Households with mostly hard floors and a few rugs want them swept and mopped daily without having to empty or wash anything themselves. We need a robot vacuum and mop that parks tail first in our existing dock. The dock charges it, empties its dust, refills its water and washes its mop. The wash tray has fixed ribs and no moving parts. The robot must find its way in the dark, and a wet mop must stay off rugs.

It is a mid-priced product: cost counts in every piece, but not ahead of reliability. We make small appliances, with our own moulding, toolroom, board assembly and final lines. Suppliers cover castings, pressings, turned parts, extrusions, springs, rubber, textiles, motors and battery packs.

| Need | Target or limit |
|---|---|
| Volume | 50,000 a year |
| Passage | passes and turns between legs 400 mm apart; 110 mm high |
| Mass, dry | 4.5 kg |
| Running | 3 h at a mean of 25 W, from 14.4 V |
| Speed | 0.3 m/s |
| Suction | 10 kPa at the fan |
| Mopped width | 230 mm |
| Dust; water per fill | 250 ml; 50 ml |
| Door sill | 12 mm |
| Stairs | stops from full speed with every wheel on the floor |
| Knock | sensed by 5 N |
| Safety | IEC 60335-2-2; no child's finger reaches the fan with the dust container out |

Dock faces, measured from the floor and the robot's tail:

| Face | Place |
|---|---|
| Contacts, 20 V 2 A | two of 22 x 9 mm, 68 mm apart, 49 mm up |
| Guide horns | 58 mm apart, 23 mm up |
| Water spout | midway between the horns |
| Dust port | 42 mm square, 15 to 57 mm up, 36° round to the left |

The designer's answer:

**What the brief fixes first**

The dock takes up the tail. Contacts, horns, spout and dust port leave no room there for a drawer. Turning between legs 400 mm apart allows a swept radius of 200 mm, so I take a round body of 175 mm radius. Positions below are x toward the tail and y to the right, from the body's centre.

The load cases are:
- driving at 0.33 m/s on wet floor
- a 12 mm sill
- a knock with the wheels still pushing
- a stair edge at full speed

**Filling a 350 mm circle**

| Choice | Taken | Alternative | Why it loses |
|---|---|---|---|
| Finding the way | laser scanner under a cap, 98 mm high | camera in the 78 mm lid | blind in the dark |
| Mop | two 127 mm discs, turning opposite ways | dragged flat pad | cannot rub itself clean on fixed ribs |
| Rugs | sensor keeps the robot off | lift both mop drives 10 mm | their motor terminals end 1.9 mm under the deck, so the robot grows to about 106 mm, which uses up most of the height left; the pan is also only 4 mm above the pads |
| Brush | one 40 x 165 mm roller | two rollers | battery and bin are 97 mm apart; one opening takes 59 mm and a second chamber 43 mm |
| Bin | lifts out under a lid | rear drawer | the dock's faces fill the tail |

The battery lies ahead of the roller and the bin behind it. The water tank stands between the mop gearboxes. The pads sit at x 105, y ±65 and reach 187 mm from the centre, 12 mm past the wall. They clean closer to a skirting when the robot turns than when it drives alongside.

**Wheels that leave weight for the pads**

Each wheel's gearbox is also its swing arm, 63 mm long. It can drop 27 mm into a hollow. A 26 N spring pulls on a horn 27 mm above the pivot: 26 x 27 / 63 = 11 N at the tyre. The arms trail, so at 0.7 grip this rises to 11 / (1 - 0.7 x 35 / 63) = 18 N when pushing forward, and falls to 11 / (1 + 0.7 x 35 / 63) = 8 N when braking. Softly sprung wheels leave an estimated 4 to 6 N on the two pads together.

| Axis | Needs | Has |
|---|---|---|
| Wheel | 18 N x 0.7 grip x 35 mm = 0.44 N m to slip | 7 mN m x 64 x 0.9³ = 0.33 N m rated, 0.7 N m at its peak |
| Mop disc | 3 N x 0.8 x 44 mm = 0.11 N m | 5 mN m x 48 x 0.9³ = 0.17 N m |
| Side brush | about 1 N x 87 mm = 0.09 N m | the same gearbox |
| Roller | 2 N x 0.8 x 20 mm = 0.03 N m | 8 mN m x 9 x 0.9² = 0.06 N m |

At their peak the wheels can slip their tyres, so grip limits the push to 2 x 18 x 0.7 = 25 N. I have loaded the parts with only 16 N; they have to be worked out again for 25 N. A 688 bearing and a journal carry each axle. Two 10 x 15 x 4 mm bearings carry each other output. One step gear of 48 and 12 teeth serves all six gearboxes, 11 to a robot.

**Air both ways through one bin**

The roller housing floats on two pivots, 2 mm down and 5 mm up, so its fins follow the floor. A bellows joins it to the bin. Air lifts a rubber flap, passes the filter and reaches a bought 60 W, 12 kPa fan. For emptying, the dock's suction opens a second flap and the dust door.

The bin's three sealing faces lean by 4°, so they leave their gaskets as it rises instead of dragging on them. Bars 4 mm apart guard the fan when the bin is out.

**Knocks and stairs**

The bumper slides 4 mm and turns 1.3°. Two springs at 1 N, their rise of 0.4 N and two 0.5 N levers add up to about 3.5 N at the trip. The turret cap slides too, because it stands above the bumper.

Cliff sensors look down 23 mm ahead of the caster and wheels. With 16 N left on the tyres and 0.7 grip, 3.8 kg brakes at 2.9 m/s² and stops in 19 mm, or about 20 mm with the reaction time. At 0.4 grip braking alone would take 29 mm, which is too long, so software holds the robot to 0.3 m/s. That still takes 0.3² / (2 x 1.9) = 24 mm, or 25 mm with the reaction time, so the tyres need a grippier compound; wet-floor tests must show that it holds 0.5, which gives 21 mm, since the nose has no room for sensors further forward. In reverse the pads cross an edge first; a sensor behind each drive wheel, at least 56 mm behind the axle, stops the robot before the wheels follow.

**Moulds, dies and saw at 50,000 a year**

| Pieces | Material, process | What it asks of the shape |
|---|---|---|
| Pan, shell, lid and hinges, bumper, rear panel, dust door, turret, battery cover | PC-ABS, moulded | draft; few slides |
| Front panel, bin and its lid, ducts, inlet frame, intake boot, pivot caps, roller housing and guard, roller ends, wheel hubs, pad holders | ABS, moulded | shut-offs that lean 3.5° |
| Wheel housings, gear cases and covers | PA6-GF30, moulded | ribs that crush round bearings |
| Step gears, caster wheel, roller end cap | acetal, moulded | gates on free faces |
| Pinions, output gears, caster fork, brush hub | PA6, moulded | the same |
| Windows, lenses; tank | PC; PP, moulded | gates out of sight |
| Tyres, scraper | TPE, overmoulded | a ridge keys each tyre |
| Keypad, roller sleeve; bellows | silicone; natural rubber, pressed | sleeve and bellows must peel off their cores |
| Gaskets, battery pad, flaps, mop pads | foam, rubber, PET, felt, die-cut | flat outlines |
| Roller tube | aluminium 6063-T6, sawn | constant section |
| Charging plates | nickelled brass, stamped | two bent tabs |
| Springs; boards | stainless wire, coiled; FR4, reflow | |

Motors, fan, scanner, pump, 14.4 V 6.8 Ah pack, sensors, switches and bearings are bought.

**Wiring, building and service**

Most looms run under the deck to plugs round the main board. Plug series and pin count separate the supplies, so a motor's lead cannot reach a sensor's supply. Two 2.5 x 4 mm tubes carry water from the pump to the pads.

The pan first takes the small sensors, speaker and caster. Roller module, wheels, bumper, gearboxes, ducts, fan and tank then go in from above. Rear panel, board, bin and battery follow. The finished shell closes it with six screws from below.

The user lifts out the bin, unclips the roller guard and pulls the pads off their magnets. Two screws free the battery.

**Check against the brief**

| Target | Verdict |
|---|---|
| Passage | met: 374 mm swept of 400, bristles bending; 98 mm high of 110 |
| Mass | 3.8 kg estimated; to be weighed |
| Running | met: 14.4 x 6.8 / 25 = 3.9 h new, and 14.4 x 6.8 x 0.8 / 25 = 3.1 h with a fifth lost to ageing; cheaper cells of the same size, at 5.2 Ah, would give 3.0 h with no reserve |
| Speed | met: 90 rpm on 70 mm tyres, 0.33 m/s; held to 0.3 m/s, still met |
| Suction | met by the fan's 12 kPa rating, against 10; at the floor to be tested |
| Mopped width | met: 251 mm across the pads' flat faces, against 230, with a 9 mm gap in the middle that the next pass must cover |
| Dust, water | met: about 330 and 60 ml, against 250 and 50 |
| Sill | to be tested; nose, skids and caster cheeks are shaped for it |
| Stairs | missed going forward at 0.4 grip: from 0.3 m/s the robot needs 25 mm and has 23 mm, until tyres with 0.5 grip bring it to 21 mm; to be tested both ways, with 56 mm in reverse, where the test must also show that pads hanging over the edge climb back |
| Knock | met head-on, at about 3.5 N; side knocks to be tested; missed at the tail, which has no switch, until a test at 5 N shows otherwise; the pads would meet many things before a strip there, so software takes a jump in the wheel motors' current for a knock: 5 N adds 5 x 35 / 2 / (64 x 0.9³) = 1.9 mN m to each motor, about a quarter of its rated 7 |
| Rugs | missed in some cases: the single sensor, near the nose and 84 mm left of centre, does not see a rug that only the right half meets, or one that the pads reach first in reverse; the robot needs a sensor ahead of each pad's outer edge, where brush and wheels leave little room, and, after a first run without pads, repeated whenever a rug has been moved, may back or turn only over floor these have found bare |
| Finger, standard | gaps of 5 mm at most keep out the 8.6 mm child's test finger, met; approval to be tested |
| Dock faces | met in place and size; the dust door swings about 12 mm out into the dock's port, to be tested there, as is whether the pads rub clean on the tray's ribs |
| Volume, cost | processes chosen for 50,000 a year; not costed, so each piece has still to be priced |

Weak spots to be mended before release:
- At full speed the robot needs more than the bumper's 4 mm to stop, so the bumper reaches its stop; software must slow it near whatever the scanner sees.
- With the bumper turned, its foot may yield from about 23 N, against a push of 25 N and the blow on top; it needs a rib or a thicker wall.
- The open lid's hinges may yield from about 9 N at the lid's edge; their 2.2 mm plates must be stiffened.
- The dust outlet flap is overstrained when fully open; a thinner film or an earlier stop must cure that.
- The main lid does not press an unlatched bin lid shut; it lacks a rib across the 0.65 mm between them, and a magnet to match the gasket.

The added rug sensors, whose places have still to be worked out, are not yet in the model that follows. They hold up its release, and so do the tests on stairs, where a fall can hurt someone, and of a knock at the tail.

design.py (build123d, millimetres) builds the pieces and their assembly, and ends with product, the parts list, where each made piece names the folder of its shop programs. Its other words: bodies: what moves as one, the first standing still; joins: how the copies of a body hold; joints: a tree, each at 0 in the pose drawn; after: joints that move first; stops: copies that meet at the end of a range; couples: gears, screws, belts and cables; followers: pushed along until they touch; rolls: how it runs on the floor; springs: their two ends; cables: drawn only; order: each copy with the way it comes from, and how far; show: about six seconds of the product at work; along: threaded on before the wire is fixed; bends: pressed aside as the other moves; limbs: a latch, tab or flap that bends as part of its piece; yearly: how many are made in a year; spec: the ratings, loads, sizes and flows of such a product; drives: what moves each axis. Part 1 of 4:

FILE: design.py
"""Robot vacuum and mop with a laser turret. +x is the tail, -y its left side; it drives toward -x."""

from math import acos, atan2, copysign, cos, degrees, dist, radians, sin, tan

from build123d import *


DRAFT, DEEP_DRAFT, SHUT_OFF = 1, 0.6, 3.5  # on low walls, on deep walls, and where the mould's halves shut on each other
COVE, CASE_COVE, WELL_COVE, BIN_COVE = 1.3, 0.9, 1.1, 1  # inside corners have a radius of half the wall: in pan, shell and duct; gear cases; wheels and housings; bin and small cups
GATE_ROOM = 0.8  # over the stub of a gate, which stands up to 0.5 mm proud
PILOT, CLEAR, BOSS = 2.3, 3.2, 6.4  # for 2.9 thread-forming screws
SMALL_PILOT, SMALL_CLEAR, SMALL_BOSS = 1.8, 2.5, 4.8  # for 2.2 thread-forming screws
FOAM, FOAM_GAP, FOAM_W = 3, 2, 3.5  # foam gaskets are squeezed by a third

# Skin
R, WALL = 175, 2.6  # the wall's foot; it leans in by DRAFT
PAN_Z, FLOOR, SILL, SHOULDER, RIM_Z, RIM_R = 10, 12.8, 13, 71, 77, 169.8
REAR_X, BUMPER_X, CHASSIS_R = 3, -8, 167.3  # the ends of shell and bumper; the chassis behind the bumper
DECK, DECK_TOP, GUTTER, GUTTER_TOP = 72.8, 75.2, 69.6, 72
TOP, TOP_UNDER, TOP_R, TOP_EDGE = 78, 75.6, 163.5, 72.6
SEAM_X, SEAM_Y, SEAM_END, SEAM_GAP = -45, 105, (-14, 170), 0.6
TURRET, TURRET_D, TURRET_Z, TURRET_OPENING, TURRET_POST_R = (-46, 0), 76, 98, 92, 35
TURRET_TRAVEL, TURRET_FOOT, TURRET_SPIGOT, TURRET_TAB = 2.4, 81, 4.6, (-11.5, -9, -3, 3)  # the cap gives way to a knock
TROUGH_X, TROUGH_Z, TURRET_SWITCH_Z = (-52, -40), 73, 69.5
KEY_R, KEY_W, KEY_ANGLE, KEY_Y, KEY_FLANGE = 124, 19, 8.5, 13, 74.4
RUB_RIB, RUB_RIB_END = (15, 23, 176.7), -21  # from, to, radius
FRONT_WINDOW, PANE_X = (-28, 28, 32, 63), -165.5  # y, y, z, z
SIDE_WINDOW = (-73, -26, 37, 60)  # x, x, z, z
REAR_PANEL_Y, REAR_PANEL_Z, REAR_PANEL_R, REAR_STRIP = 122.4, 63, 12, (-49, 49, 40, 57.5)
STRIP_GATE_X, STRIP_GATE = 165.2, (REAR_STRIP[1] - 1.5, REAR_STRIP[3] - 3.5)  # on its back
PLATE_L, PLATE_H, PLATE_T, PLATE_Z, PLATE_ANGLE, PLATE_TAB = 22, 9, 0.5, 49, 11.3, 6
PLATE_BEND_R, PLATE_SINK, PLATE_TURN_IN, PLATE_RELIEF = 0.4, 1.9, 2.2, 0.8
PLATE_TAB_L = PLATE_SINK + PLATE_TURN_IN + PLATE_T / 2 - (PLATE_BEND_R + PLATE_T / 2) * (2 - radians(90))  # before it is turned in
SOCKETS, SOCKET_Z, SOCKET_H, SOCKET_X = ((-29, 28), (0, 24), (29, 28)), 23, 15, 163  # (y, width)
GRILLE_Y, GRILLE_Z, GRILLE_PITCH, GRILLE_COUNT = 75, 18.5, (9.4, 4), (5, 10)
DOOR_ANGLE, DOOR_W, DOOR_R, DOOR_GAP, DOOR_Z, DOOR_PIVOT, DOOR_OPEN = -35.6, 42.4, 7, 0.5, (15, 57), (167, 41), 30
PAD_AT, PAD_D, PAD_T, PAD_HOLE = (105, 65), 127, 6, 30

# Gears, and the levels in a gearbox from the underside of its floor
MODULE, SHIFT, BACKLASH = 0.7, 0.3, 0.06
PINION, WHEEL, SOCKET_TEETH, ROLLER_PINION = 12, 48, 36, 16
STAGE, LAST_STAGE, ROLLER_STAGE = (MODULE * teeth / 2 for teeth in (PINION + WHEEL, PINION + SOCKET_TEETH, ROLLER_PINION + WHEEL))
CASE_T, CASE_WALL, CASE_H, ROLLER_CASE_H = 2, 1.8, 17.2, 12.2
OUTPUT_Z, STEP_Z, STEP_RISE, PINION_H, STEP_H = (2.8, 7), 2.3, 5, 5.2, 9.2
BEARING_TOP, SOCKET_FLOOR, HEX, LOBE, JOURNAL_END, AXLE_END = 1, 2, 6, 20, 16.9, -10.8
PIN_D, PIN_L, PIN_Z, ROLLER_PIN_Z, END_PLAY = 2, 16, (-1.4, 3.2), 1, 0.3
THRUST_R, SHAFT_FLAT = 10.3, 0.4
MOTOR_D, MOTOR_L, MOTOR_SCREW = 24.4, 30.8, 8.5  # 370 can motor
ROLLER_MOTOR_D, ROLLER_MOTOR_L, ROLLER_MOTOR_SCREW = 27.7, 37.8, 8  # 385 can motor

# Drive wheels
WHEEL_R, WHEEL_W, HUB_R, LUGS = 35, 18, 30, 20
ARM, ARM_Y, MOTOR_SEAT, SLEEVE_R, TRUNNION_R = 3 * STAGE, 125, 10, 14.6, 4
ARM_POSTS = [(x, side * y) for x, y in ((-10.5, 17.6), (-57.5, 14.3)) for side in (1, -1)]
ARM_LOBES = [(0, 0, LOBE), (-2 * STAGE, 0, LOBE), (-ARM, 0, 16)]
HORN, HORN_W, PADDLE, SPRING_Y, SPRING_END = 27, 8, 35.5, 140.6, 31
WELL, WELL_WALL, WELL_ROOF, ARCH_ROOF = (-82.5, 39.5, 101.5, 149.3), 2.2, 63, 72.6
WELL_SCREWS, WELL_SEAT, WELL_GATE = [(-86.5, 114), (-50.5, 153), (44, 138), (22, 97)], 21, (22, 114.5)
WELL_FITS = (0.5, 3.4), (1.2, 3.6)  # a socket's play on its boss, and the screw's hole: the two at the arm's pivot locate the housing, the far two only hold it down
ARM_RISE, ARM_DROP = 2, 25  # the arms are free both ways, so that the springs leave 4 to 6 N of the weight on the pads

# Upright gearbox of the mops and the side brush
DRIVE_Z, DRIVE_FAN = 17.4, degrees(acos(LAST_STAGE / 2 / STAGE))
DRIVE_STEPS = [(LAST_STAGE, 0), (STAGE * cos(radians(DRIVE_FAN)), STAGE * sin(radians(DRIVE_FAN)))]
DRIVE_POSTS = [(29.4, 17), (-12.5, 12), (4, -16.6)]
DRIVE_LOBES = [(0, 0, 16), *[(*p, LOBE) for p in DRIVE_STEPS], *[(*p, 3.8) for p in DRIVE_POSTS]]
BRUSH_AT, BRUSH_R, BRUSH_ANGLE, BRUSH_SEAT = (-111, 99), 87, 0, 7.8  # the tips reach 11 mm past the side
DRIVES = {"left mop": (PAD_AT[0], -PAD_AT[1], -10), "right mop": (*PAD_AT, -55), "side brush": (*BRUSH_AT, -108)}
HOLDER_D, HOLDER_Z, HOLDER_DISH = 102, (6.6, 8.6), 1.5
KEEPER, PAD_MAGNET, FLAT_MAGNET = (6, 2), (4, 6), (6, 3)  # diameter, height

# Roller
ROLLER_X, ROLLER_R, ROLLER_L, ROLLER_Y, ROLLER_END = -18, 20, 165, -80, 87.4
CHAMBER_R, CHAMBER_WALL, GUARD_Z, GUARD_NOSE, TUBE_D, TUBE_WALL, FLANGE_T = 21.5, 2.3, (4, 6.2), 5.3, 28, 1, 1.5
ROLLER_FAN, FINS, FIN_TWIST, SLEEVE_BORE = 145, 6, 60, 27.3
ROLLER_STEP, ROLLER_MOTOR = ((d * cos(radians(ROLLER_FAN)), d * sin(radians(ROLLER_FAN))) for d in (LAST_STAGE, LAST_STAGE + ROLLER_STAGE))
ROLLER_POSTS = [(27.5, 0), (-35, 0), (-20, 32)]
ROLLER_LOBES = [(0, 0, 15.7), (*ROLLER_STEP, LOBE), (*ROLLER_MOTOR, 14.5), *[(*p, 3.8) for p in ROLLER_POSTS]]
FLOAT_X, FLOAT_Y, FLOAT_T, FLOAT_PIN, CAP_SCREW_X = -62, (-22, 50), 2.4, 5, -54.5
FLOAT_DROP, FLOAT = 2.5, 6.5  # the head rides on its fins, and can sink 2 mm or rise 5
CLIPS_Y, THROAT, THROAT_X = (-52, 68), (25, 27, 46), 6.5  # the throat: half its width, floor, ceiling
HOOK_X, HOOK_Z, HOOK_GRIP, FINGER_NOTCH = -44, 7.8, 1.5, (-22, 22)  # the ledges that the guard's front hangs on
MOUTH, SCRAPER_Z = 15.6, 0.2  # half the guard's opening; the foot of the rubber lip behind it
ROLLER_SLIDE, BELLOWS_WALL = 8, 1.1  # the roller slides off its gearbox, and then drops out

# Air and water
BIN, BIN_Z, BIN_WALL, BIN_LIFT, FILTER_T = (26, 84, -66, 80), (12.8, 71.6), 2, 70, 12
SEAL_SLOPE, INLET_SEAT = 4, (29, 22, 51)  # the bin's three sealing faces lean out, and leave their gaskets as it rises; half the inlet's width, foot, top
BIN_GATE = sum(BIN[:2]) / 2, 0
BIN_LID_Z, BIN_LID_FOAM, BIN_KEY_Y, BIN_SENSOR = 72.95, 2, -30, (18.5, 60, 44)
BIN_HINGE, BIN_HINGE_Y, BIN_KNUCKLE, BIN_PIN_HOLE, BIN_LID_OPEN = (23.2, 67), (-45, 53), 2.2, 1.98, 108
BIN_CATCH_Y, BIN_CATCH_Z, BIN_CATCH_W, BIN_CATCH_OPEN, BIN_HANDLE = 7, 54, 18, 6, (33, 77, 1, 13)
FRAME_EDGE, FRAME_FOOT, BOOT_EDGE, BOOT_BACK = (19.6, 22.5, -32, 32), 20, (24, 86, 82.3, 85.5), 88  # both slide into grooves in the pan
FRAME_GATE, BOOT_GATE = ((sum(edge[:2]) / 2, sum(edge[2:]) / 2) for edge in (FRAME_EDGE, BOOT_EDGE))
INLET, FILTER_SEAL = (-THROAT[0], THROAT[0], *THROAT[1:]), (30, 80, 16.5, 67.5)
INLET_SEAL, INLET_FLAP, INLET_HINGE = (-28, 28, 24, 49), (-26, 26, 26, 51), 46.5
OUTLET, OUTLET_FLAP, OUTLET_HINGE, OUTLET_SINK = (50.3, 72.7, 19.5, 50), (48.5, 74.5, 18, 57), 52, 0.6
INLET_FLAP_T, OUTLET_FLAP_T, FLAP_OPEN = 0.5, 0.3, 75
FAN_AT, FAN_D, FAN_Y, FAN_OUTLET, FAN_INLET, GUARD_PITCH = (68, 43), 56, (90, 114), (92, 112, 17, 35), 22, 5.6
FAN_SCREWS, FAN_SEAT, FAN_SEAL_D, GROMMET_H, EXHAUST_END = [(48, 124), (88, 124)], 38, 29, 4.5, 150
DUCT_X, DUCT_Z, DUCT_WALL, DUCT_MOUTH, DUCT_SCREWS = (44, 79), (13.6, 59.5), 2.4, 24.4, [(38, -82), (96, -129)]
DUCT_SEAL, DUCT_BEND = (*DUCT_X, DUCT_Z[0], DUCT_Z[1] + 2), 4.5
TANK, TANK_TOP, TANK_WALL, TANK_SCREWS = (100, 154, -25, 25), 54, 2, [(136, 31.5), (136, -31.5)]
PUMP_X, PUMP_SCREWS, PUMP_INLET, NIPPLES = (118, 146), [(132, 16), (132, -16)], (124, 0), [(94, 21), (94, -21)]
OVERFLOW, OVERFLOW_Z, PROBE, PROBE_Z = (137, 0), 50, (120, -17.5), 45  # the dock stops filling at the probe's tips

# Lever detector switch and loudspeaker, to catalogue sizes
SWITCH_L, SWITCH_H, SWITCH_T = 12.8, 6.5, 5.8  # the case
SWITCH_BELOW, SWITCH_PITCH, SWITCH_HOLE = 1.5, 6.5, 2  # the mounting holes
SWITCH_PX, SWITCH_PD = -1.5, 1.6  # the plunger
SWITCH_TX, SWITCH_TERMINAL = [-5.08, 0, 5.08], (0.5, 3.5, 1.2)
LEVER_AT, LEVER_L, LEVER_W, LEVER_LIFT = (-5.4, 5.3), 16, 3.2, 24
LEVER_PRESSED, LEVER_STOP = 16, 22  # it switches at 4.5 degrees, which is 1.2 mm at the tip; the stop is at 6 mm
SPEAKER_D = 28  # outside diameter
SPEAKER_H = 5  # depth over all
SPEAKER_RIM = 2  # width of the gasket on the rim
SPEAKER_RIM_H = 0.6  # gasket thickness
SPEAKER_TRAY = 2.6  # basket depth, rim to floor
SPEAKER_FLOOR = 22  # diameter of the basket's floor
SPEAKER_CUP = 13.5  # magnet cup diameter
SPEAKER_VENT = 2.2  # vents in the floor

# The rest of the chassis
CASTER_X, CASTER_R, CASTER_TRAIL, CASTER_ROOF, CASTER_TOP, STEM_D, STEM_FOOT = -140, 10, 9, 26.4, 49, 4, 19.4
BATTERY, BATTERY_ROOF, BATTERY_EAR = (-116, -71, -99, 52), 52, 10
BATTERY_FLOOR, BATTERY_PAD, BATTERY_CAP = 12.4, (-103, -84, -80, 34), 12  # the cap holds the pack's protection board and contacts
BATTERY_SOCKET, BLADE_PITCH, BLADE_HOLE = (-105, -87, -93.5, -86.5), 6, 1.8
BLADES = [(sum(BATTERY_SOCKET[:2]) / 2 + k * BLADE_PITCH, sum(BATTERY_SOCKET[2:]) / 2) for k in (-1, 0, 1)]
COVER_GATE_Y = (BATTERY[2] + BATTERY[3] + BATTERY_EAR + 1.2) / 2
BATTERY_SCREWS = [(BATTERY[0] + 10, BATTERY[2] - 5), (BATTERY[1] - 10, BATTERY[3] + 5)]
GUIDE_Y, GUIDE_Z, GUIDE_D, BULKHEAD_X, SPRING_SEAT_X, BUMPER_TRAVEL = 42, 60, 6.1, (-149, -146.7), -163, 4
TONGUE_Y, TONGUE_END, TONGUE_Z, BUMPER_YAW = 160, -10, (66.2, 69.5), 1.3  # a knock from the side swings the bumper's ends 3 mm across
BUMP_ANGLE, BUMP_Z, DROP_SWITCH_Y = 22.5, 29.3, 122.5  # the bump switches face outward, at the bumper's shoulders
PIERS = [(-118, -82), (-54, -49), (49, 54), (118, 132)]  # y; they bear the shell behind the bumper
RAMP_X, SKID_Y, SKID_END, SKID_FOOT, BUMPER_LIP = -161, 36, -50.3, 5.4, 13.2  # to ride over a sill of 12 mm
SHELL_SCREWS, SHELL_JOINT = [(x, side * y) for x, y in ((-96, 125), (66, 142), (149, 38)) for side in (1, -1)], 60
DECK_RIBS = [((-95, 0), (-95, 51)), ((-95, 50.5), (-78, 64.5)), ((-78.5, 64.5), (16.5, 64.5)), ((-82, 95.5), (17, 95.5)), ((16.5, 0), (16.5, 96.5)), ((-148, 40), (-95, 40)), ((93, 0), (93, 40)), ((93, 24), (152, 24))]  # and mirrored
REAR_SCREWS, REAR_SEAT = [(158, 54), (158, -54)], 15
PANEL_SCREWS, PANEL_SEAT = [(x, side * y) for x, y in ((-138, 52), (-62, 116)) for side in (1, -1)], 70
HINGE_AT, HINGE_Y, HINGE_W, HINGE_PIN, LID_OPEN = (-51, 73), 80, 26, 4, 98
LID_MAGNET, MAGNET_GAP = (146, 0), 0.3  # about 4 N keep the lid shut
NECK_R, NECK_T, NECK_END = 9.8, 3.8, -135  # the hinge's gooseneck
SCANNER_SCREWS, SCANNER_Z, HEAD_D = [(x, y) for x in (-74, -14) for y in (38, -38)], (60, 64, 68.5), 59
SPEAKER_AT, SPEAKER_SEAT, CARPET_AT, SENSOR_SCREWS, SENSOR_Z = (-64.5, 82), 13.4, (-128, -84), [(-140, 28.5), (-140, -28.5)], 37
CLIFFS = [(-154.6, 35.5, 90), (-154.6, -35.5, -90), (-31, 155.5, 180), (-31, -155.5, 180), (66, 128, 180), (64, -130, 0)]  # x, y, angle; the eyes lead caster and wheels by 23 mm, and the last two look down behind the wheels
CLIFF_L, CLIFF_W, CLIFF_Z, CLIFF_EYE, CLIFF_PLUG, LENS, LENS_Y = 24, 9, 18, -7.5, 8.5, (6, 3.2), 2.4
BOARD_T, BOARD_Z = 1.6, 58.5
BOARD_FRONT, BOARD_NOTCH, BOARD_REAR, BOARD_LEFT, BOARD_RIGHT = -136, -92, -84, -100, 80
BOARD = [(BOARD_FRONT, -78), (-122, BOARD_LEFT), (BOARD_REAR, BOARD_LEFT), (BOARD_REAR, -40), (BOARD_NOTCH, -32), (BOARD_NOTCH, 32), (BOARD_REAR, 40), (BOARD_REAR, 88), (-93, 88),
         (-101, BOARD_RIGHT), (BOARD_FRONT, BOARD_RIGHT)]
BOARD_POSTS, BOARD_BOSSES = [(-124, 54), (-124, -54)], [(-106, -80), (-111, 0), (-106, 40)]
CRIMPS = {"VH": (4.5, 7), "XH": (3, 5), "PH": (2.4, 4), "GH": (2.1, 2), "SH": (1.6, 2)}  # JST series of 3.96, 2.5, 2, 1.25 and 1 mm pitch: a wire's height over the board, and its depth in the plug
PLUGS = {  # series, pins, x, y, the way it faces (None: upward); plugs that fit each other carry the same supply
    "left wheel": ("PH", 6, BOARD_REAR, -79, 0), "roller": ("VH", 2, BOARD_REAR, -66, 0), "left mop": ("PH", 2, BOARD_REAR, -57, 0), "charge": ("PH", 3, BOARD_REAR, -49, 0),
    "pump": ("SH", 2, BOARD_NOTCH, -26, 0), "level": ("GH", 2, BOARD_NOTCH, -18.5, 0), "beacon": ("SH", 3, BOARD_NOTCH, -10.5, 0), "turret": ("GH", 2, BOARD_NOTCH, -2.5, 0),
    "scanner": ("GH", 4, BOARD_NOTCH, 6.5, 0), "bin": ("SH", 4, BOARD_NOTCH, 16, 0), "speaker": ("GH", 2, BOARD_NOTCH, 24, 0),
    "fan": ("XH", 6, BOARD_REAR, 52, 0), "right mop": ("PH", 2, BOARD_REAR, 65.5, 0), "right wheel": ("PH", 6, BOARD_REAR, 76.8, 0), "side brush": ("PH", 2, -105, 76, None),
    "right drop": ("GH", 2, -113, 76, None), "right cliff": ("GH", 3, -121.5, BOARD_RIGHT, 90), "wall": ("SH", 3, -130, BOARD_RIGHT, 90),
    "right bump": ("GH", 2, BOARD_FRONT, 63, 180), "front right cliff": ("GH", 3, BOARD_FRONT, 10, 180), "obstacle": ("GH", 4, BOARD_FRONT, 0, 180), "front left cliff": ("GH", 3, BOARD_FRONT, -10, 180),
    "left bump": ("GH", 2, BOARD_FRONT, -63, 180), "carpet": ("SH", 3, BOARD_FRONT, -72, 180), "left cliff": ("GH", 3, -116, BOARD_LEFT, -90), "left drop": ("GH", 2, -108, BOARD_LEFT, -90),
    "left rear cliff": ("GH", 3, -94, BOARD_LEFT, -90), "right rear cliff": ("GH", 3, -88.7, 88, 90),
}
KEYS = [(-KEY_R, -KEY_Y), (-KEY_R, KEY_Y)]
KEY_SWITCH_H = 5

SIDES = (-1, 1)  # left, right
ALONG, ACROSS = Plane.YZ, Plane.XZ  # sketches that rise along +x, and along -y
CUT, CENTRE = Mode.SUBTRACT, [(0, 0)]


# Sketches

def rect(x0, x1, y0, y1, z=0, r=0, on=Plane.XY):
    with BuildSketch(on.offset(z)) as outline:
        with Locations(((x0 + x1) / 2, (y0 + y1) / 2)):
            RectangleRounded(abs(x1 - x0), abs(y1 - y0), r) if r else Rectangle(abs(x1 - x0), abs(y1 - y0))
    return outline.sketch


def discs(points, d, z=0, on=Plane.XY):
    with BuildSketch(on.offset(z)) as outline:
        with Locations(*points):
            Circle(d / 2)
    return outline.sketch


def disc(d, z=0):
    return discs(CENTRE, d, z)


def poly(points, z=0, r=0, on=Plane.XY):
    """r rounds all corners, and a third number at a point rounds that one."""
    with BuildSketch(on.offset(z)) as outline:
        with BuildLine():
            Polyline(*(p[:2] for p in points), close=True)
        make_face()
        if r:
            fillet(outline.vertices(), r)
        for *corner, radius in (p for p in points if len(p) > 2):
            fillet(outline.vertices().sort_by_distance(corner)[0], radius)
    return outline.sketch


def hexagon(across, z):
    with BuildSketch(Plane.XY.offset(z)) as outline:
        RegularPolygon(across / 2, 6, major_radius=False)
    return outline.sketch


def hull(lobes, z=0, grow=0):
    """The outline of a band laid round circles (x, y, radius)."""
    outmost = [max(lobes, key=lambda c: c[0] * cos(radians(a)) + c[1] * sin(radians(a)) + c[2]) for a in range(360)]
    ring = [c for c, before in zip(outmost, outmost[-1:] + outmost) if c != before]
    pairs = list(zip(ring, ring[1:] + ring[:1]))
    normals = [degrees(atan2(b[1] - a[1], b[0] - a[0]) - acos((a[2] - b[2]) / dist(a[:2], b[:2]))) for a, b in pairs]
    with BuildSketch(Plane.XY.offset(z)) as outline:
        with BuildLine():
            for (a, b), start, end in zip(pairs, normals[-1:] + normals, normals):
                CenterArc(a[:2], a[2] + grow, start, (end - start) % 360)
                Line(polar(a[2] + grow, end, a), polar(b[2] + grow, end, b))
        make_face()
    return outline.sketch


def teeth(count, shift, z):
    """Involute spur teeth of 20 degrees, one of them on +x."""
    pitch, involute = MODULE * count / 2, lambda a: tan(a) - a
    base, root, tip = pitch * cos(radians(20)), pitch + MODULE * (shift - 1.25), pitch + MODULE * (shift + 1)
    thickness = MODULE * (radians(90) + 2 * shift * tan(radians(20))) - BACKLASH
    foot = max(base, root + 0.15)
    flank = [(r, degrees(thickness / 2 / pitch + involute(radians(20)) - involute(acos(base / r)))) for r in (foot, (foot + tip) / 2, tip)]
    gap = (root, flank[0][1] + degrees(0.06 / root))
    edges = []
    for at in (360 * k / count for k in range(count)):
        rise, fall = ([(*polar(r, at + way * a), z) for r, a in (gap, *flank)] for way in (-1, 1))
        edges += [Edge.make_line(*rise[:2]), Edge.make_three_point_arc(*rise[1:]), Edge.make_line(rise[-1], fall[-1]), Edge.make_three_point_arc(*fall[:0:-1]),
                  Edge.make_line(fall[1], fall[0]), Edge.make_line(fall[0], (*polar(root, at + 360 / count - gap[1]), z))]
    return Face(Wire(edges))


def polar(r, angle, about=(0, 0)):
    return about[0] + r * cos(radians(angle)), about[1] + r * sin(radians(angle))


def grown(box, by):
    return box[0] - by, box[1] + by, box[2] - by, box[3] + by


def lean(height, draft=DEEP_DRAFT):
    return abs(height) * tan(radians(draft))


def sided(points, side):
    return [(x, side * y, *radius) for x, y, *radius in points]


# Features

def drafted(sketch, height, draft=DRAFT, r=0, root=0):
    """The sketch extruded (backward if the height is negative), narrowing as it goes. r rounds its far edge; root is a fillet on to the floor that it stands on."""
    solids = []
    for face in sketch.faces():
        normal = face.normal_at()
        solid = Solid.extrude(face, normal * height)
        if draft:
            walls = [f for f in solid.faces() if abs(f.normal_at().dot(normal)) < 0.5]
            solid = solid.draft(walls, Plane(face.center(), z_dir=normal * height), draft)
        if r:
            solid = solid.fillet(r, solid.faces().sort_by(Axis((0, 0, 0), normal * height))[-1].edges())
        if root:
            solid = solid.fuse(Solid.extrude(Face(face.outer_wire().offset_2d(root + 0.1, Kind.INTERSECTION)), normal * copysign(0.5, -height))).solid()
            solid = solid.fillet(root, [e for e in solid.edges() if face.is_inside(e @ 0.5)])
        solids.append(solid)
    return solids[0] if len(solids) == 1 else Compound(solids)


def pad(sketch, height, draft=DRAFT, mode=Mode.ADD, r=0, root=0):
    add(drafted(sketch, height, draft, r, root), mode=mode)


def pocket(sketch, depth, draft=DRAFT, r=0):
    pad(sketch, depth, draft, CUT, r)


def turned(profile, start=0, arc=360):
    """A profile of (radius, z) revolved about z."""
    return Solid.revolve(poly(profile, on=ACROSS).face(), arc, Axis.Z).rotate(Axis.Z, start)


def rod(points, d, start, length, on):
    return drafted(discs(points, d, start, on), length, 0)


def pilots(points, face, depth, d=PILOT, on=Plane.XY):
    pocket(discs(points, d, face, on), depth, DEEP_DRAFT)


def lead_in(points, d, face, depth):
    """A chamfer at a bore's mouth."""
    pocket(discs(points, d + 1.6 * abs(depth), face), depth * 1.2, 40)


def bosses(points, foot, top, deep, d=BOSS, pilot=PILOT, root=0):
    pad(discs(points, d + 2 * lean(top - foot), foot), top - foot, DEEP_DRAFT, root=root)
    pilots(points, top, deep if foot > top else -deep, pilot)


def spigot(outline, length, draft=DEEP_DRAFT):
    """Shafts or a hexagon along z, with a lead-in at the end."""
    shafts = drafted(outline, length - copysign(0.5, length), draft)
    ends = shafts.faces().group_by(Axis.Z)[-1 if length > 0 else 0]
    add([shafts, *(drafted(end, 0.5, 30) for end in ends)])


def posts(points, top, pilot=PILOT):
    """Tall screw posts on the pan, cored from below."""
    bosses(points, FLOOR, top, 10, 7, pilot, COVE)
    pocket(discs(points, 4, PAN_Z), top - 12 - PAN_Z, DEEP_DRAFT)


def cups(points, face, seat, floor, bore=7, hole=CLEAR, wall=2, skin=0):
    """Wells that run from a face to a screw's seat. skin: the thickness of the floor that tall ones rise from, with a fillet."""
    floor *= 1 if seat > face else -1
    bore += 2 * lean(seat - face)
    pad(discs(points, bore + 2 * wall, face + skin), seat - face - skin + floor, DEEP_DRAFT, root=COVE if skin else 0)
    pocket(discs(points, bore, face), seat - face, DEEP_DRAFT)
    pocket(discs(points, hole, seat), floor, 0)


def rib(a, b, face, height, width, root=0):
    return drafted(on_floor(*a, degrees(atan2(b[1] - a[1], b[0] - a[0]))) * rect(0, dist(a, b), -width / 2, width / 2, face), height, DEEP_DRAFT, root=root)


def ribs(lines, face, height, width):
    for line in lines:
        add(rib(*line, face, height, width))


def coved_foot(inner, outer):
    """The start of the profile of a wall on the pan, which has a fillet on its inner side."""
    toe = inner + copysign(COVE + 0.1, inner - outer)
    return [(inner, FLOOR, COVE), (toe, FLOOR), (toe, FLOOR - 0.5), (outer, FLOOR - 0.5), (outer, FLOOR)]


def crush_ribs(bore, foot, length):
    """Six ribs that grip a bearing. They are drawn as crushed"""
    spigot(discs([polar(bore / 2 + 0.56, a) for a in range(0, 360, 60)], 1.2, foot), length, 0)


def wall_r(z, depth=0):
    return R - lean(z - SILL, DRAFT) - depth


def drum(depth=0):
    """All that lies so deep under the outer wall's face, or deeper."""
    return turned([(0, 0), (wall_r(0, depth), 0), (wall_r(90, depth), 90), (0, 90)], 180)


def band(outer, inner):
    return drum(outer) - drum(inner)


def on_axle(x, y, z, side):
    """A frame whose z points to that side."""
    return Plane((x, y, z), x_dir=(1, 0, 0), z_dir=(0, side, 0)).location


def on_floor(x, y, angle, z=0):
    return Location((x, y, z), (0, 0, angle))


def spots(frame, points):
    return [tuple((frame * Pos(*p)).position)[:2] for p in points]


def switch_place(x, y, z, side):
    """A switch that lies flat, with its lever toward the front and the lever's tip outward."""
    return on_floor(x, side * y, 90, z + SWITCH_T / 2) * Rot(0, 90 - 90 * side, 0) * Pos(0, 0, -SWITCH_T / 2)


def lever_tip(pressed):
    along, height = polar(LEVER_L, LEVER_LIFT - pressed, LEVER_AT)
    return along, height + 0.15


def switch_mount(frame, seat, way=1):
    """A peg for one of a switch's holes, and a pilot for the screw in the other."""
    spigot(discs(spots(frame, SWITCH_PEG), SWITCH_HOLE - 0.1, seat), 4 * way)
    pilots(spots(frame, SWITCH_SCREW), seat, -4.4 * way, 1.45)


def switch_stand(frame, foot, seat):
    pad(hull([(*p, 2.3) for p in spots(frame, SWITCH_PEG + SWITCH_SCREW)], foot), seat - foot, DEEP_DRAFT)
    switch_mount(frame, seat, copysign(1, seat - foot))


def upright_plate(edge, foot, play=0):
    """A plate that hangs in two grooves, and tapers as they do."""
    return drafted(rect(*grown(edge, play), DECK - 0.2), foot - DECK + 0.2, DEEP_DRAFT)


TURRET_POSTS = [polar(TURRET_POST_R, 45 + 90 * k, TURRET) for k in range(4)]
DRIVE_SCREWS = [p for place in DRIVES.values() for p in spots(on_floor(*place), DRIVE_POSTS)]
CAP_SCREWS = [(CAP_SCREW_X, y + side * 5.5) for y, side in zip(FLOAT_Y, SIDES)]
CAP_Z = ROLLER_R + FLOAT_PIN / 2 + 0.1
PADDLE_X = -ARM + (2 - HORN_W / 2) / cos(radians(ARM_DROP)) + (WELL_ROOF + (SWITCH_T + LEVER_W) / 2 - WHEEL_R) * tan(radians(ARM_DROP))  # at the lever's upper edge, with the wheel right down
BUMP_R = (wall_r(BUMP_Z + (SWITCH_T + LEVER_W) / 2, WALL) ** 2 - lever_tip(0)[0] ** 2) ** 0.5 - lever_tip(0)[1]  # the lever's tip lies on the bumper's wall
BUMP_SWITCHES = [Rot(0, 0, -side * BUMP_ANGLE) * switch_place(-BUMP_R, 0, BUMP_Z, side) for side in SIDES]
TURRET_SWITCH = switch_place(TURRET_TAB[1] - 0.05 + lever_tip(0)[1], -lever_tip(0)[0], TURRET_SWITCH_Z - SWITCH_T, 1)
DROP_SWITCHES = [switch_place(PADDLE_X + lever_tip(LEVER_PRESSED)[1], DROP_SWITCH_Y, WELL_ROOF, side) for side in SIDES]
SWITCH_PEG, SWITCH_SCREW = ([(side * SWITCH_PITCH / 2, 0)] for side in SIDES)
SEAL_LEAN, INLET_SEAT_X, BIN_INSET = tan(radians(SEAL_SLOPE)), BIN[0] + lean(BIN_Z[1] - INLET_SEAT[1]), lean(BIN_Z[1], SEAL_SLOPE)
BIN_FRONT = Plane((INLET_SEAT_X + lean(INLET_SEAT[1], SEAL_SLOPE), 0, 0), x_dir=(0, 1, 0), z_dir=(1, 0, SEAL_LEAN)).location  # frames on the bin's sealing faces; z points inward
BIN_END = Plane((0, BIN[3] - BIN_INSET, 0), x_dir=(1, 0, 0), z_dir=(0, -1, SEAL_LEAN)).location
BIN_OUTLET = Plane((0, BIN[2] + BIN_INSET, 0), x_dir=(1, 0, 0), z_dir=(0, -1, -SEAL_LEAN)).location  # here it points outward
BIN_NOTCHES = [*(((18.8, BIN[0], y - 9, y + 9), BIN_HINGE[1] - 4) for y in BIN_HINGE_Y), ((BIN[1], 90.6, BIN_CATCH_Y - 10.5, BIN_CATCH_Y + 10.5), BIN_CATCH_Z - 8),
               ((BIN[1], 90, BIN_KEY_Y - 2.2, BIN_KEY_Y + 2.2), FLOOR)]  # in deck and well, for hinges, catch and key: outline, foot
TROUGHS = [side * TURRET_POST_R for side in SIDES]
GUIDES = [(side * GUIDE_Y, GUIDE_Z) for side in SIDES]
DOOR_FRAME = Rot(0, 0, DOOR_ANGLE)
PLATE_FRAMES = [Rot(0, 0, side * PLATE_ANGLE) * Plane((wall_r(PLATE_Z), 0, PLATE_Z), x_dir=(0, 1, 0), z_dir=(1, 0, tan(radians(DRAFT)))).location for side in SIDES]


# The skin

def shell_skin():
    return turned([(0, SILL), (R, SILL), (wall_r(SHOULDER), SHOULDER), (172.4, RIM_Z - 0.8), (171.5, RIM_Z), (RIM_R + 0.3, RIM_Z), (RIM_R, RIM_Z - 0.4),
                   (RIM_R - 0.3, GUTTER_TOP), (159.5, GUTTER_TOP, COVE), (156, DECK_TOP, COVE + WALL), (0, DECK_TOP)], 180)


def bumper_room():
    return drafted(rect(-200, REAR_X + 0.3, -200, 200, PAN_Z), 70, DEEP_DRAFT) - drafted(disc(2 * CHASSIS_R - 0.6), 90, 0)


def rear_panel_outline(grow=0, foot=SILL):
    y, top = REAR_PANEL_Y + grow, REAR_PANEL_Z + grow
    with BuildSketch(ALONG.offset(118)) as outline:
        Polygon((-y - 0.5, foot), (y + 0.5, foot), (y - 0.3, top), (-y + 0.3, top), align=None)
        fillet(outline.vertices().group_by(Axis.Y)[-1], REAR_PANEL_R + grow)
    return drafted(outline.sketch, 60, DEEP_DRAFT)


def key_outline(grow, z):
    with BuildSketch(Plane.XY.offset(z)) as outline:
        SlotArc(Edge.make_circle(KEY_R, start_angle=180 - KEY_ANGLE, end_angle=180 + KEY_ANGLE), KEY_W + 2 * grow)
    return outline.sketch


HINGE_STOP = polar(NECK_R, NECK_END + LID_OPEN, HINGE_AT)[1] + NECK_T / 2 - 0.1
LID_MAGNET_Z = TOP_UNDER - KEEPER[1] - MAGNET_GAP - FLAT_MAGNET[1]


def make_top_shell():
    hinge_x, hinge_z = HINGE_AT
    with BuildPart() as shell:
        add(shell_skin())
        add(turned([(0, 0), (wall_r(0, WALL), 0), (wall_r(GUTTER, WALL), GUTTER, COVE), (158.5, GUTTER, COVE + WALL), (155, DECK, COVE), (0, DECK)], 180), mode=CUT)
        add(bumper_room(), mode=CUT)
        add(rear_panel_outline(0.25, 0) & band(-1, WALL + 0.2), mode=CUT)
        add(Pos(*TURRET) * turned([(41.6, DECK_TOP), (42.4, 77.4), (43, 77.8), (44.4, 77.8), (44.8, 77.4), (44.9, DECK_TOP)]))  # collar round the turret
        pocket(discs([TURRET], HEAD_D + 0.6, DECK), 3, 0)
        # The turret's slots, spring troughs and switch
        for x, y in TURRET_POSTS:
            pocket(rect(x - TURRET_SPIGOT / 2, x + TURRET_SPIGOT / 2 + TURRET_TRAVEL, y - TURRET_SPIGOT / 2 - 0.15, y + TURRET_SPIGOT / 2 + 0.15, DECK, TURRET_SPIGOT / 2), 3, 0)
        pocket(rect(*grown((TURRET_TAB[0], TURRET_TAB[1] + TURRET_TRAVEL, *TURRET_TAB[2:]), 0.4), DECK), 3, 0)
        for y in TROUGHS:
            pad(rect(TROUGH_X[0] - 5, TROUGH_X[1] + 1.6, y - 3.8, y + 3.8, DECK), -3.6)
            pocket(rect(*TROUGH_X, y - 2.25, y + 2.25, DECK_TOP) + rect(TROUGH_X[0] - 3.4, TROUGH_X[0], y - 1.3, y + 1.3, DECK_TOP), TROUGH_Z - 2.1 - DECK_TOP, DEEP_DRAFT)
        switch_stand(TURRET_SWITCH, DECK, TURRET_SWITCH_Z)
        # Under the panels
        pocket(rect(*grown(BIN, 2.4), DECK, 6.4) + [rect(*notch, DECK, 1) for notch, _ in BIN_NOTCHES], 3, 0)
        pocket(discs([WELL_GATE, *sided([WELL_GATE], -1), FRAME_GATE, BOOT_GATE], 7, DECK), GATE_ROOM - 0.2, 45)
        pad(discs([LID_MAGNET], 13, DECK), -1, 0)
        pad(discs([LID_MAGNET], FLAT_MAGNET[0] + 3.6, DECK), LID_MAGNET_Z - 1.3 - DECK)
        pocket(discs([LID_MAGNET], KEEPER[0] + 4, DECK_TOP), LID_MAGNET_Z + FLAT_MAGNET[1] - DECK_TOP)
        pocket(discs([LID_MAGNET], FLAT_MAGNET[0] + 0.1, LID_MAGNET_Z), FLAT_MAGNET[1], 0)
        for y, z in GUIDES:  # keepers that close the bulkheads' slots over the bumper's guides
            pad(rect(BULKHEAD_X[0] + 0.1, BULKHEAD_X[1] - 0.1, y - GUIDE_D / 2, y + GUIDE_D / 2, DECK), z + GUIDE_D / 2 + 0.15 - DECK, DEEP_DRAFT)
        add(drafted(discs(SHELL_SCREWS, BOSS + 0.3, DECK + 0.5), SHELL_JOINT - DECK - 0.5, DEEP_DRAFT) & shell_skin())
        pilots(SHELL_SCREWS, SHELL_JOINT, 10.6)
        bosses(SCANNER_SCREWS, DECK, SCANNER_Z[1], 9)
        cups(PANEL_SCREWS, DECK_TOP, PANEL_SEAT, 2, 5.6, SMALL_CLEAR, 1.8)
        pad(key_outline(5, DECK), -0.8, 0)
        pocket(key_outline(2.7, DECK_TOP), KEY_FLANGE - DECK_TOP, 0)
        pocket(discs(KEYS, 7, KEY_FLANGE), -3, 0)
        for side in SIDES:
            ribs([sided(line, side) for line in DECK_RIBS], DECK, -2.4, 1.6)
        for y in (HINGE_Y, -HINGE_Y):  # slots and saddles for the lid's hinges; their ears stop under the frame
            slot = y - HINGE_W / 2 - 0.4, y + HINGE_W / 2 + 0.4
            pad(rect(hinge_x - 11.6, hinge_x + 14.6, slot[0] - 3.8, slot[1] + 3.8, DECK, 1) + rect(hinge_x - 11.6, hinge_x + 4.2, slot[0] - 5.2, slot[1] + 5.2, DECK, 1), HINGE_STOP - DECK)
            pad(rect(hinge_x + 13, hinge_x + 31, slot[0] - 1.5, slot[1] + 1.5, DECK), -1.4, 0)
            pocket(rect(hinge_x + 12, hinge_x + 29, *slot, DECK_TOP), -2, 0)
            pocket(rect(hinge_x - 9.4, hinge_x + 12.5, *slot, DECK_TOP) + rect(hinge_x - 9.4, hinge_x - 4.5, slot[0] - 3.1, slot[1] + 3.1, DECK_TOP), -7)
            pocket(rect(hinge_x - 2.15, hinge_x + 2.15, slot[0] - 3.1, slot[1] + 3.1, DECK_TOP), hinge_z - HINGE_PIN / 2 - 0.1 - DECK_TOP)
        pad(discs([(134, 0), (60, 125), (60, -125)], 5, DECK_TOP), TOP_UNDER - DECK_TOP, 0)  # the lid's rests
    return shell.part


def top_disc():
    with BuildPart() as top:
        with BuildSketch(ACROSS):
            with BuildLine():
                Polyline((156.5, TOP_UNDER), (0, TOP_UNDER), (0, TOP), (157, TOP))
                ThreePointArc((157, TOP), (161, 76.7), (TOP_R, TOP_EDGE + 1.2))
                Polyline((TOP_R, TOP_EDGE + 1.2), (TOP_R, TOP_EDGE), (161, TOP_EDGE))
                ThreePointArc((161, TOP_EDGE), (159.2, 74.7), (156.5, TOP_UNDER))
            make_face()
        revolve(axis=Axis.Z)
        pocket(discs([TURRET], TURRET_OPENING, TOP_EDGE), 10, 0)
    return top.part


def ahead_of_seam(shift, z=GUTTER):
    x, (end_x, end_y) = SEAM_X + shift, SEAM_END
    with BuildSketch(Plane.XY.offset(z)) as outline:
        Polygon((-180, -end_y), (end_x + shift, -end_y), (x, -SEAM_Y), (x, SEAM_Y), (end_x + shift, end_y), (-180, end_y), align=None)
        fillet([v for v in outline.vertices() if abs(abs(v.Y) - SEAM_Y) < 1], 20)
    return outline.sketch


def make_front_panel():
    with BuildPart() as panel:
        add(top_disc())
        pad(ahead_of_seam(-SEAM_GAP / 2), 10, 0, Mode.INTERSECT)
        pocket(key_outline(0.3, TOP_UNDER), 3, 0)
        bosses(PANEL_SCREWS, TOP_UNDER, PANEL_SEAT, 6.2, SMALL_BOSS, SMALL_PILOT)
        for y in (side * HINGE_Y + way * (HINGE_W / 2 + 2) for side in SIDES for way in SIDES):  # keepers over the hinge pins
            pad(rect(HINGE_AT[0] - 1.4, HINGE_AT[0] + 1.4, y - 1.1, y + 1.1, TOP_UNDER), HINGE_AT[1] + HINGE_PIN / 2 + 0.1 - TOP_UNDER, 0)
    return panel.part


def make_lid():
    with BuildPart() as lid:
        add(top_disc())
        pocket(ahead_of_seam(SEAM_GAP / 2), 10, 0)
        add(drafted(ahead_of_seam(SEAM_GAP / 2 + 1.3, TOP_UNDER), 2.1, 34) & drafted(rect(-60, 0, -130, 130), 80, 0), mode=CUT)  # clears the front panel as it rises
        for y in (HINGE_Y, -HINGE_Y):  # ribs that locate the hinges
            pad(rect(HINGE_AT[0] + 26.1, HINGE_AT[0] + 27.5, y - 8, y + 8, TOP_UNDER), -1.6, 0)
        pad(discs([LID_MAGNET], KEEPER[0] + 2.6, TOP_UNDER) - discs([LID_MAGNET], KEEPER[0] + 0.1, TOP_UNDER), -1.6, 0)  # seat of the magnet's keeper
    return lid.part


def make_lid_hinge():  # a gooseneck about its pins
    under, inner, outer, ear = TOP_UNDER - HINGE_AT[1], NECK_R - NECK_T / 2, NECK_R + NECK_T / 2, polar(NECK_R, NECK_END)
    with BuildSketch() as section:
        Circle(outer)
        Circle(inner, mode=CUT)
        Polygon((0, 0), polar(20, NECK_END), (0, -20), (20, -20), (20, under), (0, under), align=None, mode=Mode.INTERSECT)
        with Locations(Location(polar(NECK_R / 2, NECK_END), NECK_END)):
            SlotCenterToCenter(NECK_R, NECK_T)
        Circle(2.35)
        with Locations((inner + 0.5, under)):
            Rectangle(25.5 - inner, 2.2, align=(Align.MIN, Align.MAX))
    with BuildPart() as hinge:
        for side in SIDES:
            pad(section.sketch, side * HINGE_W / 2, 0.5)
            spigot(disc(HINGE_PIN, side * HINGE_W / 2), side * 3.1)
            spigot(discs([ear], NECK_T - 0.3, side * HINGE_W / 2), side * 3.1)
    return hinge.part


def make_keypad():
    with BuildPart() as keypad:
        pad(key_outline(2.4, KEY_FLANGE), TOP_UNDER - KEY_FLANGE, 0)
        pad(key_outline(0, TOP_UNDER), 2.2, 10)
        pocket(key_outline(-1.8, KEY_FLANGE), 1.6, 10)
        pocket(discs(KEYS, 12, TOP - 0.2), -0.5, 60)  # the two keys
        pad(discs(KEYS, 4.6, KEY_FLANGE + 1.6), BOARD_Z + BOARD_T + KEY_SWITCH_H + 0.3 - KEY_FLANGE - 1.6)  # plungers
    return keypad.part


def make_turret_cap():
    r, skirt = TURRET_D / 2, TURRET_Z - 5.8
    with BuildPart() as cap:
        add(Pos(*TURRET) * turned([(0, TURRET_Z), (r - 0.1, TURRET_Z), (r, skirt), (r - 2.2, skirt), (r - 2.4, TURRET_Z - 2.2), (0, TURRET_Z - 2.2)]))
        fillet(cap.edges().group_by(Axis.Z)[-1], 1.2)
        add(Pos(*TURRET) * turned([(30.5, TURRET_Z), (31, TURRET_Z - 0.4), (31.5, TURRET_Z)]), mode=CUT)  # groove round the inlay
        bosses(TURRET_POSTS, TURRET_Z - 2, TURRET_FOOT, 9, 5, SMALL_PILOT)
    return cap.part


def make_turret_base():
    top = DECK_TOP + 1.6
    with BuildPart() as base:
        pad(discs([TURRET], TURRET_D + 1.6, DECK_TOP) - discs([TURRET], HEAD_D + 2 * TURRET_TRAVEL, DECK_TOP), top - DECK_TOP, 0)
        pad(discs(TURRET_POSTS, 7.2, DECK_TOP), top - DECK_TOP, 0)
        pad(discs(TURRET_POSTS, 7.2, top), TURRET_FOOT - top, 14)  # the posts' flared feet
        # Spigots that run in the deck, blades for the springs, and the tab that presses the switch
        pad(discs(TURRET_POSTS, TURRET_SPIGOT, DECK_TOP), DECK - 0.2 - DECK_TOP, 0)
        pilots(TURRET_POSTS, TURRET_FOOT, -9, SMALL_CLEAR + 0.1)
        for y in TROUGHS:
            pad(rect(TROUGH_X[0] - 3, TROUGH_X[0], y - 1, y + 1, DECK_TOP), TROUGH_Z - 1.9 - DECK_TOP, DEEP_DRAFT)
        pad(rect(*TURRET_TAB, DECK_TOP), TURRET_SWITCH_Z - 5 - DECK_TOP, DEEP_DRAFT)
    return base.part


BUMPER_RIDGES = (173.8, PAN_Z + 0.2), (171.3, RIM_Z)


def side_window_outline(grow, draft=DRAFT):
    return drafted(rect(*grown(SIDE_WINDOW, grow), -180, 4 + grow, ACROSS), 35, draft)


def gate_land(grow):
    r, z = BUMPER_RIDGES[0]
    (x0, y0), (x1, y1), half = polar(r, 212.5), polar(r, 215), 0.8 + grow
    return poly([(x0 - half, y0), (x1 - half, y1), (x1 + half, y1), (x0 + half, y0)], z)


def make_bumper():
    low, high, proud = RUB_RIB
    outside = [BUMPER_RIDGES[0], (R, PAN_Z + 0.9), (R, SILL), (wall_r(SHOULDER), SHOULDER), (172.4, RIM_Z - 0.8), BUMPER_RIDGES[1]]
    inside = [(RIM_R, RIM_Z - 0.6), (RIM_R, 74), (wall_r(72.5, WALL), 72.5), (R - WALL, SILL), (R - WALL, PAN_Z + 0.9)]
    rib_end = [(-180, 180), (RUB_RIB_END - 12, 180), (RUB_RIB_END, R - 3)]
    with BuildPart() as bumper:
        add(turned(outside + inside, 90, 180))
        rub_rib = turned([(R - 1, low - 1), (proud, low + 1), (proud, high - 1.2), (R - 1, high + 0.8)], 90, 180)
        add(rub_rib & drafted(poly(rib_end + sided(rib_end, -1)[::-1]), 40, 0))
        pocket(rect(BUMPER_X, 10, -200, 200), 90, 0)
        add(drafted(rect(*grown(FRONT_WINDOW, 2.8), -176, 7, ALONG), PANE_X + 176, 12) & drum(1))
        pocket(rect(*grown(FRONT_WINDOW, 0.4), -176, 4.6, ALONG), 12, 12)
        add(side_window_outline(0), mode=CUT)
        pocket(poly([(-90, PAN_Z), (90, PAN_Z), (72, BUMPER_LIP), (-72, BUMPER_LIP)], -180, on=ALONG), 40, 0)  # the nose clears a sill
        pad(gate_land(0.1), 1, 0)
        # Guide posts with spring seats and stop shoulders, and tongues that run between pan and shell
        add(drafted(discs(GUIDES, 11, -172, ALONG), SPRING_SEAT_X + 172) & drum(1))
        pad(discs(GUIDES, 8, SPRING_SEAT_X, ALONG), BULKHEAD_X[0] - BUMPER_TRAVEL - SPRING_SEAT_X, DEEP_DRAFT)
        pad(discs(GUIDES, GUIDE_D, SPRING_SEAT_X, ALONG), BULKHEAD_X[1] - SPRING_SEAT_X, DEEP_DRAFT)
        pilots(GUIDES, BULKHEAD_X[1], -19.5, on=ALONG)
        for side in SIDES:
            add(drafted(rect(side * TONGUE_Y, side * 176, *TONGUE_Z, -64, on=ALONG), TONGUE_END + 64, DEEP_DRAFT) & drum(1))
    return bumper.part


def make_front_window():
    with BuildPart() as pane:
        pad(rect(*grown(FRONT_WINDOW, 0.4), PANE_X, 4.6, ALONG), 1.8, 0)
        pad(rect(*grown(FRONT_WINDOW, -2.1), PANE_X, 3, ALONG), -1.4, 20)  # the bezel, which locates it in the frame
        pocket(rect(*grown(FRONT_WINDOW, -3.8), PANE_X - 1.4, 4, ALONG), 1.4, 60)
    return pane.part


def make_side_window():
    with BuildPart() as pane:
        add(band(WALL, WALL + 1.6) & drafted(rect(*grown(SIDE_WINDOW, 3), -145, 6, ACROSS), -35, 0))
        add(band(0.8, WALL) & drafted(rect(*grown(SIDE_WINDOW, -2.4), -145, 2.6, ACROSS), -35))
    return pane.part


def door_opening(grow=0):
    return drafted(rect(-DOOR_W / 2 - grow, DOOR_W / 2 + grow, DOOR_Z[0] - grow, DOOR_Z[1] + grow, 160, DOOR_R + grow, ALONG), 20, 0)


def rear_strip_outline(grow):
    return drafted(rect(*grown(REAR_STRIP, grow), 176, 3 + grow, ALONG), -16, 0)

def funnel(y, width, grow, end):
    mouth_x = (R * R - y * y) ** 0.5 + 2.5
    sections = (rect(y - width / 2 - grow - 1, y + width / 2 + grow + 1, SOCKET_Z - SOCKET_H / 2 - grow, SOCKET_Z + SOCKET_H / 2 + grow, mouth_x, 2.5 + grow, ALONG),
                rect(y - 5.5 - grow, y + 5.5 + grow, SOCKET_Z - 4.5 - grow, SOCKET_Z + 4.5 + grow, end, 2.5 + grow, ALONG))
    return Solid.make_loft([s.wire() for s in sections], ruled=True)


def make_rear_panel():
    door_y = [wall_r(DOOR_Z[0]) * sin(radians(DOOR_ANGLE) + side * (DOOR_W / 2 + DOOR_GAP + 0.1) / R) for side in SIDES]
    with BuildPart() as panel:
        add(band(0, WALL) & rear_panel_outline())
        add(band(WALL - 0.5, WALL + 1.4) & rear_strip_outline(2))
        add(band(-1, 1.8) & rear_strip_outline(0.2), mode=CUT)
        for y, width in SOCKETS:  # two guide sockets, and the refill port between them
            add(funnel(y, width, 1.9, SOCKET_X - 2) & drum(1))
        for y, width in SOCKETS:
            add(funnel(y, width, 0, SOCKET_X), mode=CUT)
            pocket(discs([(y, SOCKET_Z)], 6.5, SOCKET_X, ALONG), -3, 0)
        add(DOOR_FRAME * door_opening(DOOR_GAP), mode=CUT)
        pocket(rect(*door_y, DOOR_Z[0] - DOOR_GAP, DOOR_Z[1] + DOOR_GAP, 120, DOOR_R - 0.8, ALONG), 40, 0)
        # Behind the face
        add(drafted(rect(door_y[0] + 2, door_y[1] + 2.5, DOOR_Z[1] - 8, DOOR_Z[1] + 2, 120, 4, ALONG), 40, 0) & band(1, WALL + 1), mode=CUT)
        for y in (0, *(frame.position.Y for frame in PLATE_FRAMES)):
            pocket(rect(y - 6, y + 6, PLATE_Z - 6, PLATE_Z + 6, 160, 1, ALONG), 16, 0)
        pocket(discs([STRIP_GATE], 3.2, 160, ALONG), 16, 0)
        lap = drafted(rect(-60, 60, REAR_PANEL_Z - 3, REAR_PANEL_Z + 3, 176, on=ALONG), -20)  # behind the shell
        add(band(WALL + 0.15, WALL + 2) & lap)
        add(band(WALL - 0.5, WALL + 1) & lap & rear_panel_outline())
        for x, y in REAR_SCREWS:
            add(drafted(rect(y - 3.3, y + 3.3, REAR_SEAT - 0.15, REAR_SEAT + 9.5, 170, on=ALONG), x - 3.2 - 170) & drum(1))
        pilots(REAR_SCREWS, REAR_SEAT - 0.5, 8.5)
        # The exhaust grille
        with BuildSketch(ALONG.offset(120)) as grille:
            with Locations((GRILLE_Y, GRILLE_Z)):
                with GridLocations(*GRILLE_PITCH, *GRILLE_COUNT, align=Align.MIN):
                    SlotOverall(7.2, 1.9)
        add(drafted(grille.sketch, 42, 0), mode=CUT)
    return panel.part


def make_rear_window():
    with BuildPart() as strip:
        add(band(0, 1.8) & rear_strip_outline(0))
        pad(discs([STRIP_GATE], 2.2, STRIP_GATE_X, ALONG), 1.4, 0)  # the gate's land stands in a hole of the panel
        for frame in PLATE_FRAMES:  # seats and slots for the charging plates
            pocket(frame * rect(-PLATE_L / 2 - 0.2, PLATE_L / 2 + 0.2, -PLATE_H / 2 - 0.2, PLATE_H / 2 + 0.2, -PLATE_T), 2, 0)
            y = (frame * Pos(0, 0, -1.15)).position.Y
            for z in (PLATE_Z + side * (PLATE_H - PLATE_T - 0.3) / 2 for side in SIDES):
                pocket(rect(y - PLATE_TAB / 2 - 0.12, y + PLATE_TAB / 2 + 0.12, z - 0.65, z + 0.65, 160, on=ALONG), 16, 0)
    return strip.part


def charging_plate(folded):
    """The plate with its two tabs, straight or turned in behind the window."""
    y, r, deep = (PLATE_H - PLATE_T) / 2, PLATE_BEND_R + PLATE_T / 2, PLATE_SINK + PLATE_T / 2
    tail = [(y, -deep), (y - PLATE_TURN_IN, -deep)] if folded else [(y, -PLATE_TAB_L)]
    with BuildPart() as plate:
        pad(rect(-PLATE_L / 2, PLATE_L / 2, -PLATE_H / 2, PLATE_H / 2, 0, 0.25), -PLATE_T, 0)
        for side in SIDES:  # bend reliefs
            pocket(rect(-PLATE_TAB / 2 - PLATE_RELIEF, PLATE_TAB / 2 + PLATE_RELIEF, side * (y - r - 0.3), side * PLATE_H, 1), -2, 0)
        with BuildSketch(ALONG):
            with BuildLine():
                FilletPolyline(*[(-u, v) for u, v in tail[::-1]], (-y, -PLATE_T / 2), (y, -PLATE_T / 2), *tail, radius=r)
            trace(line_width=PLATE_T)
        extrude(amount=PLATE_TAB / 2, both=True)
    return plate.part


def make_charging_plate():
    return charging_plate(True)


def make_dust_door():
    (u, z), edge = DOOR_PIVOT, DOOR_W / 2
    with BuildPart() as door:
        add(band(0, 2.4) & door_opening())
        for side in SIDES:  # ears and pins
            ear = poly(sided([(173, edge - 3), (173, edge), (u, edge + 0.1), (u - 2.2, edge), (u - 2.2, edge - 2.8)], side), z - 3)
            add(drafted(ear, 6, 0) & drafted(rect(-30, 30, z - 2.4, z + 2.4, 173, on=ALONG), -10) & drum(1))
            add(rod([DOOR_PIVOT], 2.5, side * (edge - 1), side * (DUCT_MOUTH - edge + 1), ACROSS))
    return door.part


def make_mop_pad():  # one of a pad's two plies
    with BuildPart() as felt:
        pad(disc(PAD_D - PAD_T) - disc(PAD_HOLE), PAD_T / 2, 0)
    return felt.part


def make_pad_binding():
    with BuildPart() as binding:
        with Locations((0, 0, PAD_T / 2)):
            Torus((PAD_D - PAD_T) / 2, PAD_T / 2)
        pocket(disc(PAD_D - PAD_T), PAD_T, 0)
    return binding.part


# The chassis

def battery_cover_outline(grow, z):
    x0, x1, y0, y1 = grown(BATTERY, grow - 1.2)
    (left, right), ear = (x - side * (9 + grow) for (x, _), side in zip(BATTERY_SCREWS, SIDES)), BATTERY_EAR + 1.2
    return poly([(x0, y0 - ear), (left, y0 - ear), (left, y0), (x1, y0), (x1, y1 + ear), (right, y1 + ear), (right, y1), (x0, y1)], z, 3)
